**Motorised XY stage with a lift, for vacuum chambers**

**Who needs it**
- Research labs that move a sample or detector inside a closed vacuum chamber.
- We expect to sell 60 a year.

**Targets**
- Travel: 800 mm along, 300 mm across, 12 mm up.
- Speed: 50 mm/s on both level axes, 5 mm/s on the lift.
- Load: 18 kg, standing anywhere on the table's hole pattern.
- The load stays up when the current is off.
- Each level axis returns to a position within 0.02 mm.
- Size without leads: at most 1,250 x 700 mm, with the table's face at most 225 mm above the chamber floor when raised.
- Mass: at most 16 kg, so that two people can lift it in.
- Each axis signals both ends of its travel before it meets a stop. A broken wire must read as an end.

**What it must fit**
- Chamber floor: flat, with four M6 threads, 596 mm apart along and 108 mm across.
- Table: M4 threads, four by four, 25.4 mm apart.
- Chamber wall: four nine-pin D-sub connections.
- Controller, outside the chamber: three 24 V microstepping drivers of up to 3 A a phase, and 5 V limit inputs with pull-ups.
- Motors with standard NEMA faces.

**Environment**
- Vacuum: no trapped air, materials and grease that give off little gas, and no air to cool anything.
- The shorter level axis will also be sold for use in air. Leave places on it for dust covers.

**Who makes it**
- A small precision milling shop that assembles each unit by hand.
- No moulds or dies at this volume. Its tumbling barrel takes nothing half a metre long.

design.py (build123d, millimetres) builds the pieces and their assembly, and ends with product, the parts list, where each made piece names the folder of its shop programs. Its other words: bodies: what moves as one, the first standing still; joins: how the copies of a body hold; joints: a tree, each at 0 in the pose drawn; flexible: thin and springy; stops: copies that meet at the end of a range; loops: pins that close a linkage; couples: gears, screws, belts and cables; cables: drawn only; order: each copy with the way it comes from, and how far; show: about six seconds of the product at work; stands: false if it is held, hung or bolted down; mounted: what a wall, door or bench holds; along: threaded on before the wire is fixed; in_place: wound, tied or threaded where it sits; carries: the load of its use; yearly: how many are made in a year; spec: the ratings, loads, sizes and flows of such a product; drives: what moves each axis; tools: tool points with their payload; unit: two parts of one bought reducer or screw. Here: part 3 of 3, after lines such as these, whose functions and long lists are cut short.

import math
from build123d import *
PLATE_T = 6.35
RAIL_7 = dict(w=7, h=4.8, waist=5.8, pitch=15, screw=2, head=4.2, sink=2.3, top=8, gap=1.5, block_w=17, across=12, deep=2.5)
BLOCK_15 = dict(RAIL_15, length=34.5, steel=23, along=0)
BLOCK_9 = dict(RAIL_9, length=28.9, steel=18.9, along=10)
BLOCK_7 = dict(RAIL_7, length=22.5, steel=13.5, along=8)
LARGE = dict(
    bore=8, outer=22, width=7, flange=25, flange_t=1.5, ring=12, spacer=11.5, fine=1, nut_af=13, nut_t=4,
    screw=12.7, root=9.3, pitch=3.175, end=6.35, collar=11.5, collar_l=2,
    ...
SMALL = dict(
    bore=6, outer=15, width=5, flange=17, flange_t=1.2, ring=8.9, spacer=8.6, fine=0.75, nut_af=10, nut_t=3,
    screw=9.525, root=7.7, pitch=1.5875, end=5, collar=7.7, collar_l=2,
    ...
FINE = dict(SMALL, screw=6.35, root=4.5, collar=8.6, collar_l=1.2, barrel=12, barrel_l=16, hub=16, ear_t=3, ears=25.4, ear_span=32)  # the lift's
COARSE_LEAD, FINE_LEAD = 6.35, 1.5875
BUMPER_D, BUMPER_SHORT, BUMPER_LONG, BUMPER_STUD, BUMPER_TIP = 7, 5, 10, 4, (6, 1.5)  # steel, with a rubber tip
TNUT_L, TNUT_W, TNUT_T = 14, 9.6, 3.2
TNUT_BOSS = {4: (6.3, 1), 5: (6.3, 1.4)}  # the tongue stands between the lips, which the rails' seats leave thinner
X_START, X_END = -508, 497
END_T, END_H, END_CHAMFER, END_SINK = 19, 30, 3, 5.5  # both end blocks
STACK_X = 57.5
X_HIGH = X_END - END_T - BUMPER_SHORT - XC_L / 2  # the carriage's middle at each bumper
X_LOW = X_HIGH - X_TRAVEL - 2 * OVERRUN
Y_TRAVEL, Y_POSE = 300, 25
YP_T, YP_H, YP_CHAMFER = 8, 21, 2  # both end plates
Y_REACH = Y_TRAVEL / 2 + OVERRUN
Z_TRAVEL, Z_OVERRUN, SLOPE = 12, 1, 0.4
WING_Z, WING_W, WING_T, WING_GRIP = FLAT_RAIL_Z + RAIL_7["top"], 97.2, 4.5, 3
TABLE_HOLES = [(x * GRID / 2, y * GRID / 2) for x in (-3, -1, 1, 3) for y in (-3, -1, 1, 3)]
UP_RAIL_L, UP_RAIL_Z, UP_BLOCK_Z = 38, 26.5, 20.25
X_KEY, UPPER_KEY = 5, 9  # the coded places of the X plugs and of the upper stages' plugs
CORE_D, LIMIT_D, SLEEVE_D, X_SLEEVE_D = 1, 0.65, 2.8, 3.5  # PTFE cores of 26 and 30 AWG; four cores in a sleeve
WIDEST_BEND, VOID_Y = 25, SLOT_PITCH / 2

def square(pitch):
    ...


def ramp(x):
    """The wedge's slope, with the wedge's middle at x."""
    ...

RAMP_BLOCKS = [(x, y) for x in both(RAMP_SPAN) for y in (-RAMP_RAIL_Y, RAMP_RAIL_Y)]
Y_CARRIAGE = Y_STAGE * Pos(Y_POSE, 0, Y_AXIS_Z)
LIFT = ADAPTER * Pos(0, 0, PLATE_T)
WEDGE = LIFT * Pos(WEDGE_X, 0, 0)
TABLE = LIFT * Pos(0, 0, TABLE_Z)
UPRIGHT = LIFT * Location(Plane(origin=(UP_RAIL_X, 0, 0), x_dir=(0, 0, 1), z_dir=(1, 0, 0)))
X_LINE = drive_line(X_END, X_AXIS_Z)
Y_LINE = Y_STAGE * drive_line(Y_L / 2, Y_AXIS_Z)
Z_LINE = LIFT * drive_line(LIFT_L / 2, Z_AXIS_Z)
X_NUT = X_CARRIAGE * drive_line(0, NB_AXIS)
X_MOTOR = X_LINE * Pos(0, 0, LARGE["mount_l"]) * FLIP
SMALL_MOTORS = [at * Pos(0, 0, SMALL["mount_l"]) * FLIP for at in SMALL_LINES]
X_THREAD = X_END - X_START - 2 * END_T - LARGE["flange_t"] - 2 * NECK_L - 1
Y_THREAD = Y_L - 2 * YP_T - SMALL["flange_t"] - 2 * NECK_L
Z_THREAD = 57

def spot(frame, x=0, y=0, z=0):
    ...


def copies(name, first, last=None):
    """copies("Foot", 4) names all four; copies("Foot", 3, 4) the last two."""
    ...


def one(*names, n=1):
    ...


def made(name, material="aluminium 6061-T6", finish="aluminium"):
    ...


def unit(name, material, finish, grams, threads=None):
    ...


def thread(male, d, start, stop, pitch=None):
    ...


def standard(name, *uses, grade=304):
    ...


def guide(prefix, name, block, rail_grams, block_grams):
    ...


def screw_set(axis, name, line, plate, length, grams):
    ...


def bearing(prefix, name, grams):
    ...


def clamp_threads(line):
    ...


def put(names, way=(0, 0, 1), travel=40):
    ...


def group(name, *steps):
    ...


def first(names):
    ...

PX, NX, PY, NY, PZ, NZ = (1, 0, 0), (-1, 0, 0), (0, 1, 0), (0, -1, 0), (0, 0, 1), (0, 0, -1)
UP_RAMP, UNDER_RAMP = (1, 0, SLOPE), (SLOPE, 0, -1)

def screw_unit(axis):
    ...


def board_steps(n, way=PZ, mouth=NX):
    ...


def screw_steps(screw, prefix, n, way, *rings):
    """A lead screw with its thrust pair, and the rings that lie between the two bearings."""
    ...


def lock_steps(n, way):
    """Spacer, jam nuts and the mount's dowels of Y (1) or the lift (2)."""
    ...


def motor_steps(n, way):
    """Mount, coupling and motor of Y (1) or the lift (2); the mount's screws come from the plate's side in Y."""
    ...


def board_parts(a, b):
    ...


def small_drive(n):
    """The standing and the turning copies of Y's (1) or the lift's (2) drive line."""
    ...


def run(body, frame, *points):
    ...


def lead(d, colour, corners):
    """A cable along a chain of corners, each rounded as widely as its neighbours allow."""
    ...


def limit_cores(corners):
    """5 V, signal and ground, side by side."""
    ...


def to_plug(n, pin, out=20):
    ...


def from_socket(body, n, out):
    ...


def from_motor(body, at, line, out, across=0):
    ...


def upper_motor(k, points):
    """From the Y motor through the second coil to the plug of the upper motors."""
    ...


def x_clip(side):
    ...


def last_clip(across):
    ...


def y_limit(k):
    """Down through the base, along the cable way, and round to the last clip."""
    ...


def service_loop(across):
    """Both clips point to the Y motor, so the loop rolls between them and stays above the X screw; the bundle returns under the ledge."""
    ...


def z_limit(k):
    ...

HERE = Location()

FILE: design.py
LAY = (-0.7, 0.7, -1.45, 1.45)  # where the leads of the four upper limits lie in a clip
X_MOTOR_NAME = "vacuum stepper motor NEMA 23, 56 x 56, shaft 6.35, 1.8 deg, 2.8 A, 1.2 N m, unpainted, PTFE leads"
MOTOR_NAME = "vacuum stepper motor NEMA 17, 42 x 34, shaft 5 x 20, 1.8 deg, 0.95 A, 5 ohm, 0.26 N m, unpainted, PTFE leads"

product = {
    "name": "Vacuum XY lead-screw stage with wedge lift",
    "yearly": 60,
    "pieces": {
        **made("X base", "aluminium 6063-T6"), **made("Foot"), **made("Switch holder"), **made("X idle block"), **made("X motor block"),
        **made("Idle bush", "phosphor bronze", "phosphor bronze"), **made("X motor mount"), **made("X carriage"), **made("Nut bracket"),
        **made("Support plate"), **made("Y base"), **made("Y idle plate"), **made("Y motor plate"), **made("Motor mount"), **made("Y carriage"), **made("Bridge"),
        **made("Adapter"), **made("Lift base"), **made("Guide wall"), **made("Motor wall"), **made("Side wall", "aluminium 5052-H32"),
        **made("Lift motor mount"), **made("Wedge"), **made("Saddle"), **made("Guide bracket"), **made("Table"),
        **made("X flag", "stainless steel 304", "stainless steel"), **made("Y flag", "stainless steel 304", "stainless steel"), **made("Z flag", "stainless steel 304", "stainless steel"),
        **made("Large spacer", "stainless steel 303", "stainless steel"), **made("Small spacer", "stainless steel 303", "stainless steel"),
        **made("Bearing sleeve", "stainless steel 303", "stainless steel"), **made("Limit board", "FR4", "#c9c49a plastic"),
        **guide("X", "profile rail and short carriages 15, low, stainless, no end seals, 955 long, vacuum grease, 5.3 kN", BLOCK_15, 1190, 90),
        **guide("Y", "profile rail and carriages miniature 9, standard, 520 long, vacuum grease, 1.86 kN", BLOCK_9, 198, 16),
        **guide("Lift", "profile rail and carriages miniature 7, standard, light preload, matched pair, 86 long, vacuum grease, 0.98 kN", BLOCK_7, 19, 10),
        **guide("Upright", "profile rail and carriage miniature 7, standard, light preload, 38 long, vacuum grease, 0.98 kN", BLOCK_7, 8, 10),
        **screw_set("X", "Acme lead screw 1/2-8, two starts, lead 6.35, ends machined, with bushed anti-backlash nut, vacuum grease", LARGE, END_T, X_THREAD, (750, 8, 0.4)),
        **screw_set("Y", "Acme lead screw 3/8-16, four starts, lead 6.35, ends machined, with bushed anti-backlash nut, vacuum grease", SMALL, YP_T, Y_THREAD, (245, 3, 0.2)),
        **screw_set("Z", "Acme lead screw 1/4-16, one start, lead 1.5875, end and collar machined, with bushed anti-backlash nut, vacuum grease", FINE, YP_T, Z_THREAD, (17, 2, 0.15)),
        **bearing("X bearing", "flanged ball bearing F608, 8 x 22 x 7, stainless, vacuum grease", (10, 3)),
        **bearing("Thrust bearing", "flanged ball bearing F696, 6 x 15 x 5, stainless, vacuum grease", (3, 1.3)),
        **bearing("Idle bearing", "BEARING 696", (2.6, 1.3)),
        "X shim": unit("precision shim 8 x 10 x 0.4, stainless, picked in steps of 0.01", "stainless steel 304", "stainless steel", 0.085),
        "Shim": unit("precision shim 6 x 8 x 0.4, stainless, picked in steps of 0.01", "stainless steel 304", "stainless steel", 0.065),
        "X motor caps": unit(X_MOTOR_NAME, "die-cast aluminium", "#8b888e aluminium", 130),
        "X motor stator": unit(X_MOTOR_NAME, "laminated steel", "#5d5b5f steel", 400),
        "X motor rotor": unit(X_MOTOR_NAME, "stainless steel 303", "ground steel", 170),
        "Motor caps": unit(MOTOR_NAME, "die-cast aluminium", "#b4b0b8 aluminium", 53, [thread(False, 3, (x, y, 0), (x, y, -4.5)) for x, y in square(SMALL["holes"])]),
        "Motor stator": unit(MOTOR_NAME, "laminated steel", "#8a8790 steel", 115),
        "Motor rotor": unit(MOTOR_NAME, "stainless steel 303", "ground steel", 52),
        "X coupling": unit("clamping beam coupling 25 x 30, bores 6.35, relieved, 2 N m", "aluminium 7075-T6", "aluminium", 33, clamp_threads(LARGE)),
        "Coupling": unit("clamping beam coupling 19 x 25, bores 5, relieved, 0.8 N m", "aluminium 7075-T6", "aluminium", 15, clamp_threads(SMALL)),
        "Short bumper": unit("stop screw 7 x 5 with M3 stud, stainless, vented, bonded FKM tip", "stainless steel 303", "stainless steel", 1.4, [thread(True, 3, (0, 0, 0), (0, 0, -BUMPER_STUD))]),
        "Long bumper": unit("stop screw 7 x 10 with M3 stud, stainless, vented, bonded FKM tip", "stainless steel 303", "#77737a steel", 2.9, [thread(True, 3, (0, 0, 0), (0, 0, -BUMPER_STUD))]),
        "Stop sleeve": unit("FKM tube 8 outside, 1.65 wall, 5 long", "rubber FKM", "black rubber", 0.3),
        **{f"T-nut M{d}": unit(f"slide-in T-slot nut M{d}, one-inch series, tongue {TNUT_BOSS[d][1]} high", "stainless steel 304", "stainless steel", 4, [thread(False, d, (0, 0, TNUT_BOSS[d][1]), (0, 0, -TNUT_T))]) for d in (4, 5)},
        "Slot sensor": unit("optical slot sensor with amplifier, slot 2, 5 V 15 mA", "LCP", "black plastic", 0.1),
        "Limit socket": unit("keyed socket JST SH, 3 ways, 1 A", "LCP", "#e9e2c8 plastic", 0.1),
        "Limit plug": unit("keyed crimp housing JST SH, 3 ways, friction lock", "PBT-GF30", "#e9e2c8 plastic", 0.1),
        "Cable tie": {**unit("cable tie 2.5, ETFE", "ETFE", "#d5e0e2 plastic", 0.2), "flexible": True},
        # Each bundle is wrapped with PTFE tape to the bore of its clips; the tape isn't drawn
        "Cable clip": unit("P-clip 4.8, stainless, M4", "stainless steel 304", "stainless steel", 1),
        **{name: unit(f"D-sub plug, 9 ways, pins, 5 A, removable crimp contacts, pin {key} left out", "PBT-GF30", "#cdbfae plastic", 7) for name, key in (("X plug", X_KEY), ("Plug", UPPER_KEY))},
        **{name: unit(f"D-sub plug, 9 ways, sockets, 5 A, removable crimp contacts, socket {key} blocked", "PBT-GF30", "#cdbfae plastic", 7) for name, key in (("X signal plug", X_KEY), ("Signal plug", UPPER_KEY))},
        # Screws are vented and dowels in blind holes have an air flat; the jam nuts are fine-pitch ones. Each is named by its plain standard
        **standard("ISO4035 M8x1", "X jam nut"), **standard("ISO4035 M6x0.75", "Jam nut"), **standard("ISO7380 M3x8", "Side screw"), **standard("ISO2338 5x12", "Stop pin"),
        **standard("ISO2338 3x8", "Carriage dowel", "Support dowel", "Plate dowel", "Bridge dowel", "Adapter dowel", "Wall dowel", "X mount dowel", "Mount dowel"),
        **standard("ISO4762 M2x4", "Board screw", "Y flag screw", "Z flag screw"), **standard("ISO4762 M2x5", "Wedge screw"),
        **standard("ISO4762 M2x6", "Lift rail screw", "Upright rail screw", "Guide bracket screw"),
        **standard("ISO4762 M2x10", "Lane screw"),
        **standard("ISO4762 M2.5x8", "Bridge screw", "Clamp screw"), **standard("ISO4762 M2.5x10", "Nut screw"),
        **standard("ISO4762 M3x6", "X flag screw"), **standard("ISO4762 M3x8", "Y rail screw", "Wall screw", "Saddle screw"),
        **standard("ISO4762 M3x10", "X nut screw", "X clamp screw", "Y block screw", "Mount screw", "Table screw"), **standard("ISO4762 M3x25", "Motor screw"),
        **standard("ISO4762 M3x10", "Plate screw", grade=316),  # A4-80: they bear a pull of 200 N on the Y motor
        **standard("ISO4762 M4x6", "Clip screw", "Adapter screw"), **standard("ISO4762 M4x12", "X motor screw", "Y base screw", "Flange screw"),
        **standard("ISO4762 M4x14", "X rail screw"), **standard("ISO4762 M4x20", "X mount screw"),
        **standard("ISO4762 M4x25", "X block screw"), **standard("ISO4762 M4x30", "Nut bracket screw"),
        **standard("ISO4762 M5x10", "Angle screw"), **standard("ISO4762 M5x16", "Support screw"), **standard("ISO4762 M5x30", "End block screw"),
    },
    "bodies": {
        "frame": ["X base-1"],
        "x screw": [*one("X lead screw", "Large spacer", "X shim", "Bearing sleeve", "X coupling", "X motor rotor"), *copies("X bearing inner", 2), *copies("X jam nut", 2), *copies("X clamp screw", 2)],
        "x carriage": [
            *one("X carriage", "Nut bracket", "X flag", "Support plate", "Cable tie", "Y base", "Y idle plate", "Y motor plate", "Idle bearing outer"),
            *copies("Cable clip", 2, 4), *copies("Clip screw", 2, 4),
            *screw_unit("X")[1:], *copies("X block", 4), *copies("X block screw", 8), *copies("X nut screw", 2), *copies("Nut bracket screw", 2), *copies("X flag screw", 2),
            *copies("Carriage dowel", 2), *copies("Support screw", 4), *copies("Support dowel", 2), *copies("Y base screw", 12), *copies("Y rail", 2), *copies("Y rail screw", 52),
            *copies("Short bumper", 2), *copies("Stop pin", 2), *copies("Stop sleeve", 2), *copies("Plate dowel", 4), *copies("Plate screw", 4), *small_drive(1)[0], *board_parts(3, 4),
        ],
        "y screw": [*one("Y lead screw", "Idle bearing inner"), *small_drive(1)[1]],
        "y carriage": [
            *one("Y carriage", "Y flag", "Bridge", "Adapter", "Lift base", "Guide wall", "Motor wall", "Upright rail"), *copies("Short bumper", 3, 6), "Cable clip-5", "Clip screw-5",
            *screw_unit("Y")[1:], *copies("Y block", 4), *copies("Y block screw", 16), *copies("Nut screw", 2), *copies("Y flag screw", 2), *copies("Bridge screw", 8),
            *copies("Bridge dowel", 2), *copies("Adapter screw", 4), *copies("Adapter dowel", 2), *copies("Flange screw", 4), *copies("Wall dowel", 4), *copies("Wall screw", 4),
            *copies("Side wall", 2), *copies("Side screw", 8), *copies("Lift rail", 2), *copies("Lift rail screw", 10), *copies("Upright rail screw", 2), *small_drive(2)[0], *board_parts(5, 6),
        ],
        "z screw": ["Z lead screw-1", *small_drive(2)[1]],
        "wedge": [
            *one("Wedge", "Z flag"), *screw_unit("Z")[1:], *copies("Nut screw", 3, 4), *copies("Lift block", 8), *copies("Wedge screw", 16),
            *copies("Lane screw", 16), *copies("Z flag screw", 2),
        ],
        "table": [
            *one("Table", "Saddle", "Guide bracket", "Upright block"), *copies("Lift rail", 3, 4), *copies("Lift rail screw", 11, 20),
            *copies("Guide bracket screw", 4), *copies("Saddle screw", 2), *copies("Table screw", 4),
        ],
    },
    "joins": [
        ["Idle bush-1", "X idle block-1", "press"],
        *[[pin, piece, "press"] for name, count, piece in [
            ("Carriage dowel", 2, "X carriage-1"), ("Support dowel", 2, "Support plate-1"), ("Plate dowel", 4, "Y base-1"), ("Stop pin", 2, "Y base-1"),
            ("Bridge dowel", 2, "Bridge-1"), ("Adapter dowel", 2, "Adapter-1"), ("Wall dowel", 4, "Lift base-1"), ("X bearing outer", 2, "X motor block-1"),
            ("X mount dowel", 2, "X motor block-1"), ("Mount dowel", 2, "Y motor plate-1"),
        ] for pin in copies(name, count)],
        *[[pin, "Motor wall-1", "press"] for pin in copies("Mount dowel", 3, 4)],
        # Flanged outer rings are a light press, and their flanges and the preload hold them.
        *[[f"Thrust bearing outer-{k}", plate, "press"] for k, plate in zip(range(1, 5), ["Y motor plate-1"] * 2 + ["Motor wall-1"] * 2)],
        # Inner rings are a j5 push fit, which the jam nuts can still draw up; the balls carry their thrust
        *[[ring, f"{axis} lead screw-1", "press"] for axis, rings in [
            ("X", copies("X bearing inner", 2)), ("Y", ["Idle bearing inner-1", *copies("Thrust bearing inner", 2)]), ("Z", copies("Thrust bearing inner", 3, 4)),
        ] for ring in rings],
        *[[coupling, shaft, "clamp"] for coupling, shafts in [
            ("X coupling-1", ("X lead screw-1", "X motor rotor-1")), ("Coupling-1", ("Y lead screw-1", "Motor rotor-1")), ("Coupling-2", ("Z lead screw-1", "Motor rotor-2")),
        ] for shaft in shafts],
        *[[f"{part}-{k}", f"Limit board-{k}", "solder"] for part in ("Slot sensor", "Limit socket") for k in range(1, 7)],
        *[[f"Limit plug-{k}", f"Limit socket-{k}", "press"] for k in range(1, 7)],  # a friction lock, pulled off by hand
        *[[f"Stop sleeve-{k}", f"Stop pin-{k}", "press"] for k in (1, 2)],
    ],

    # The slides run from bumper to bumper; the controller uses 800, 300 and 12 of that.
    "joints": [
        {"name": "x", "type": "slide", "on": "frame", "moves": "x carriage", "at": spot(X_NUT), "axis": PX, "range": [X_LOW - STACK_X, X_HIGH - STACK_X]},
        {"name": "x screw", "type": "hinge", "on": "frame", "moves": "x screw", "at": spot(X_LINE), "axis": PX},
        {"name": "y", "type": "slide", "on": "x carriage", "moves": "y carriage", "at": spot(Y_CARRIAGE), "axis": PY, "range": [-Y_REACH - Y_POSE, Y_REACH - Y_POSE]},
        {"name": "y screw", "type": "hinge", "on": "x carriage", "moves": "y screw", "at": spot(Y_LINE), "axis": PY},
        {"name": "z", "type": "slide", "on": "y carriage", "moves": "table", "at": spot(UPRIGHT, UP_BLOCK_Z, 0, RAIL_7["h"]), "axis": [0, 0, 1], "range": [-Z_OVERRUN, Z_TRAVEL + Z_OVERRUN]},
        {"name": "wedge", "type": "slide", "on": "y carriage", "moves": "wedge", "at": spot(WEDGE, 0, 0, WING_Z), "axis": NX, "range": [-Z_OVERRUN / SLOPE, (Z_TRAVEL + Z_OVERRUN) / SLOPE]},
        {"name": "z screw", "type": "hinge", "on": "y carriage", "moves": "z screw", "at": spot(Z_LINE), "axis": PX},
    ],
    "loops": [{"between": ["table", "wedge"], "type": "slot", "at": spot(WEDGE * ramp(0), *RAMP_BLOCKS[1], RAIL_7["top"] / 2), "axis": PY, "along": list(Vector(UP_RAMP).normalized())}],
    "couples": [
        {"follows": "x screw", "drive": "x", "ratio": -360 / COARSE_LEAD, "between": ["X lead screw-1", "X nut-1"], "unit": True},
        {"follows": "y screw", "drive": "y", "ratio": -360 / COARSE_LEAD, "between": ["Y lead screw-1", "Y nut-1"], "unit": True},
        {"follows": "z screw", "drive": "wedge", "ratio": 360 / FINE_LEAD, "between": ["Z lead screw-1", "Z nut-1"], "unit": True},
    ],
    "stops": [
        {"joint": "x", "at": X_LOW - STACK_X, "between": ["X carriage-1", "Long bumper-1"]},
        {"joint": "x", "at": X_HIGH - STACK_X, "between": ["Short bumper-1", "X motor block-1"]},
        {"joint": "y", "at": -Y_REACH - Y_POSE, "between": ["Y carriage-1", "Stop sleeve-1"]},
        {"joint": "y", "at": Y_REACH - Y_POSE, "between": ["Y carriage-1", "Stop sleeve-2"]},
        {"joint": "z", "at": -Z_OVERRUN, "between": ["Wedge-1", "Short bumper-5"]},
        {"joint": "z", "at": Z_TRAVEL + Z_OVERRUN, "between": ["Wedge-1", "Short bumper-3"]},
    ],
    # Rated at half the holding torque, peak at stall; the screws give 45% (X) and 50% (Y).
    # The lift's gives 25% even when dry, after 0.03 N m for the drag of nut and bearings, and the wedge 2.5 times its thrust; the payload asks 0.10 of 0.13 N m.
    # The lift's screw locks itself, so no axis needs a brake. Its motor moves the wedge
    "drives": [
        {"joint": "x", "by": ["X motor stator-1", "X motor rotor-1"], "rated": 260, "peak": 520, "speed": 50},
        {"joint": "y", "by": ["Motor stator-1", "Motor rotor-1"], "rated": 64, "peak": 128, "speed": 50},
        {"joint": "z", "by": ["Motor stator-2", "Motor rotor-2"], "rated": 250, "peak": 570, "speed": 5},
    ],
    # The payload may stand anywhere on the table's grid: over a corner hole it puts 340 N on one of the wedge's blocks, which bear 1240.
    "tools": [{"on": "Table-1", "at": spot(TABLE, 0, 0, PLATE_T), "payload_kg": 18}],
    "carries": [{"on": ["Table-1"], "newtons": 177}],
    # The controller stands outside the chamber, so the leads end at four plugs: pins for motors, sockets for limits.
    # Each fits only its own mate: the X plugs are coded at place 5 and have a spare contact at 9; the upper ones use 1 to 8 and are coded at 9.
    # Its stop button cuts the 24 V of all three drivers, and it reads the limits; they switch no motor current themselves.
    # 24 V, 5 A, fused, a bipolar microstepping driver for each motor, at 30% current at rest (no air cools them); no brake, no encoder:
    #   X motor, 2.8 A a phase: black sleeve, four cores of 22 AWG, to X plug-1.
    #   Y motor, 0.95 A: four loose cores of 26 AWG; lift motor, 0.95 A: four in a white sleeve; both to Plug-1.
    # 5 V, 0.15 A, an input with a pull-up for each limit board, three cores (5 V, signal, ground) each, four contacts a stage:
    #   the two of X to X signal plug-1, the far one through the profile's hollow; those of Y and the lift to Signal plug-1.
    # The lift's leads are laced into one bundle, and the tie binds the Y motor's cores to the clipped ones.
    # The upper leads are coiled as they are shipped; in the chamber they hang as one free loop from a clamp above the middle of the X stroke
    "cables": [
        lead(X_SLEEVE_D, "black", from_motor("frame", X_MOTOR, LARGE, 13) + run("frame", HERE, (592, 48, 70), (563, 52, 64)) + to_plug(0, 0, 38)),
        *limit_cores(from_socket("frame", 0, 15) + run(
            "frame", HERE, (X_START - 6, 41, 20), (X_START - 6, VOID_Y, VOID_Y), (X_END + 5, VOID_Y, VOID_Y)) + x_clip(-1)),
        *limit_cores(from_socket("frame", 1, 14) + run("frame", HERE, (385, 58, 2), (490, 50, 2)) + x_clip(1)),
        *[lead(CORE_D, colour, upper_motor(k, from_motor("x carriage", SMALL_MOTORS[0], SMALL, 9, k - 1.5))) for k, colour in enumerate(["#2f8a5c", "#e8e4da", "#b8402f", "#2f8a5c"])],
        lead(SLEEVE_D, "#d9d2c2", upper_motor(4, from_motor("y carriage", SMALL_MOTORS[1], SMALL, 11) + run("y carriage", LIFT, (104, 26, 9)) + service_loop(0) + last_clip(0)[1:])),
        *[core for way in (y_limit, z_limit) for k in (0, 1) for core in limit_cores(way(k))],
    ],
    # Leads are laid as their stage goes on, and the clips are closed round them last
    "order": [
        first("X base-1"),
        put([*copies("T-nut M4", 32), *copies("T-nut M5", 10)], NX, 1020),
        put(copies("Foot", 2), NY), put(copies("Angle screw", 2), NY, 20),
        put([*copies("Foot", 3, 4), *copies("Switch holder", 2)], PY), put(copies("Angle screw", 3, 6), PY, 20),
        *board_steps(1), *board_steps(2),
        put(copies("X rail", 2)), put(copies("X rail screw", 32), travel=25), put(copies("X block", 3, 4), PX, 520),
        group(
            "x drive", first("X motor block-1"), *screw_steps(screw_unit("X"), "X bearing", 1, PX, "Bearing sleeve-1", "X shim-1"),
            put("Large spacer-1", PX, 30), put("X jam nut-1", PX, 30), put("X jam nut-2", PX, 30), put(copies("X mount dowel", 2), PX, 15),
            put("X motor mount-1", PX, 35), put(copies("X mount screw", 4), NX, 30),
            group("x motor", first(one("X motor caps", "X motor stator", "X motor rotor")), put("X coupling-1", NX, 30), put("X clamp screw-2", NZ, 25)),
            put("@x motor", PX, 45), put(copies("X motor screw", 4), PX, 65), put("X clamp screw-1", NZ, 30), put("Nut bracket-1", NZ, 30),
        ),
        put("@x drive", travel=60), put(copies("End block screw", 3, 4)), put("Cable clip-1", PY, 15), put("Clip screw-1", PY, 15),
        # The carriage stands on two blocks while the nut is tightened on the screw's own line, at the motor end; then the other two slide under it.
        put("X carriage-1"), put([*copies("X block screw", 5, 8), *copies("Nut bracket screw", 2)], travel=45), put(copies("X nut screw", 2), NX, 85),
        put(copies("X block", 2), NX, 540), put(copies("X block screw", 4), travel=45),
        group("x idle end", first("X idle block-1"), put("Idle bush-1", NX, 25), put("Long bumper-1", PX, 10)),
        put("@x idle end", NX, 40), put(copies("End block screw", 2)),
        put(copies("Short bumper", 2), PX, 10), put("X flag-1", PY, 20), put(copies("X flag screw", 2), PY, 15), put(copies("Carriage dowel", 2), travel=15),
        group(
            "y stage", first("Y base-1"), put([*copies("Y rail", 2), *copies("Plate dowel", 4), *copies("Stop pin", 2)], travel=15), put(copies("Stop sleeve", 2), travel=10),
            put(copies("Y rail screw", 52), travel=15), put(copies("Y block", 4), PY, 300), *board_steps(3, mouth=PY), *board_steps(4, mouth=PY),
            # The idle bearing is pressed on first, while the bare screw can stand with its collar on an anvil.
            group("y spindle", first(screw_unit("Y")), put(one("Idle bearing outer", "Idle bearing inner"), NY, 15)),
            group(
                "y drive", first("Y motor plate-1"), *screw_steps("@y spindle", "Thrust bearing", 1, PY, "Shim-1"), *lock_steps(1, PY), *motor_steps(1, PY),
                put("Y idle plate-1", NY, 15),
            ),
            put("@y drive"), put(copies("Plate screw", 4), NZ, 20),
            group("support", first("Support plate-1"), put(copies("Support dowel", 2), travel=15), put(copies("Cable clip", 3, 4), NZ, 15), put(copies("Clip screw", 3, 4), NZ, 15)),
            put("@support", NZ, 20), put(copies("Y base screw", 12), NZ, 25),
        ),
        # Y and its support plate go on, and come off, as one: four screws from above.
        put("@y stage"), put([*copies("Support screw", 4), "Cable clip-2"], travel=45), put("Clip screw-2", travel=15),
        group("y slide", first("Y carriage-1"), put("Y flag-1", NZ, 15), put(copies("Y flag screw", 2), NZ, 15)),
        put("@y slide"), put(copies("Y block screw", 16), travel=20), put(copies("Nut screw", 2), NY, 20),
        put("Bridge-1", travel=15), put([*copies("Bridge screw", 8), *copies("Bridge dowel", 2)], travel=15),
        put("Adapter-1", travel=15), put([*copies("Adapter screw", 4), *copies("Adapter dowel", 2)], travel=15),
        group(
            "lift", first("Lift base-1"), put([*copies("Lift rail", 2), *copies("Wall dowel", 4)], travel=15),
            put(copies("Lift rail screw", 10), travel=15), put(copies("Lift block", 4), PX, 70),
            group("z motor end", first("Motor wall-1"), *screw_steps(screw_unit("Z"), "Thrust bearing", 3, PX, "Shim-2"), *lock_steps(2, PX), put(copies("Short bumper", 5, 6), NX, 10)),
            put("@z motor end", travel=50),
            group(
                "guide end", first("Guide wall-1"), put(["Upright rail-1", *copies("Short bumper", 3, 4)], PX, 15), put(copies("Upright rail screw", 2), PX, 15),
                put("Upright block-1", travel=45), put("Guide bracket-1", PX, 20), put(copies("Guide bracket screw", 4), PX, 20),
            ),
            put("@guide end", travel=50), put(copies("Wall screw", 4), NZ, 15),
            group(
                "ramp", first("Saddle-1"), put(copies("Lift rail", 3, 4), UNDER_RAMP, 15), put(copies("Lift rail screw", 11, 20), UNDER_RAMP, 15),
                put(copies("Lift block", 5, 8), UP_RAMP, 65), put("Wedge-1", UNDER_RAMP, 40), put(copies("Lane screw", 16), UNDER_RAMP, 30),
            ),
            # Wedge, guide bracket and nut are tightened in this order, each after a run by hand.
            put("@ramp", travel=50), put(copies("Wedge screw", 16), travel=35), put(copies("Saddle screw", 2), travel=15), put(copies("Nut screw", 3, 4), PX, 30),
            put("Z flag-1", travel=30), put(copies("Z flag screw", 2), travel=30), *motor_steps(2, PX),
            put("Table-1", travel=20), put(copies("Table screw", 2), NY, 30), put(copies("Table screw", 3, 4), PY, 30),
            group("near side", first("Side wall-1"), *board_steps(5, PY), *board_steps(6, PY)),
            put("@near side", NY, 20), put(copies("Side screw", 4), NY, 15), put("Side wall-2", PY, 15), put(copies("Side screw", 5, 8), PY, 15),
        ),
        put("@lift", travel=30), put([*copies("Flange screw", 4), "Cable clip-5"], travel=50), put("Clip screw-5", travel=50),
        put(one("X plug", "X signal plug", "Plug", "Signal plug"), travel=60), {"put": ["Cable tie-1"], "in_place": "tied"},
    ],
    "show": [
        {"move": {"x": -400, "y": -150}, "seconds": 2},
        {"move": {"z": Z_TRAVEL}, "seconds": 0.8},
        {"move": {"x": 300, "y": 110}, "seconds": 2.4},
        {"move": {"x": 0, "y": 0, "z": 0}, "seconds": 1.4},
    ],
    "stands": False,
    "mounted": ["X base-1", *copies("Foot", 4)],
    "spec": {
        "grams": 13500, "volts": 24,
        "mates": [["X motor mount-1", "NEMA 23"], ["Motor mount-1", "NEMA 17"], ["Lift motor mount-1", "NEMA 17"], ["Table-1", "M4"]],
        "loads": [{"on": "Table-1", "newtons": 177, "way": NZ, "at": spot(TABLE, *TABLE_HOLES[-1], PLATE_T)}],
    },
}
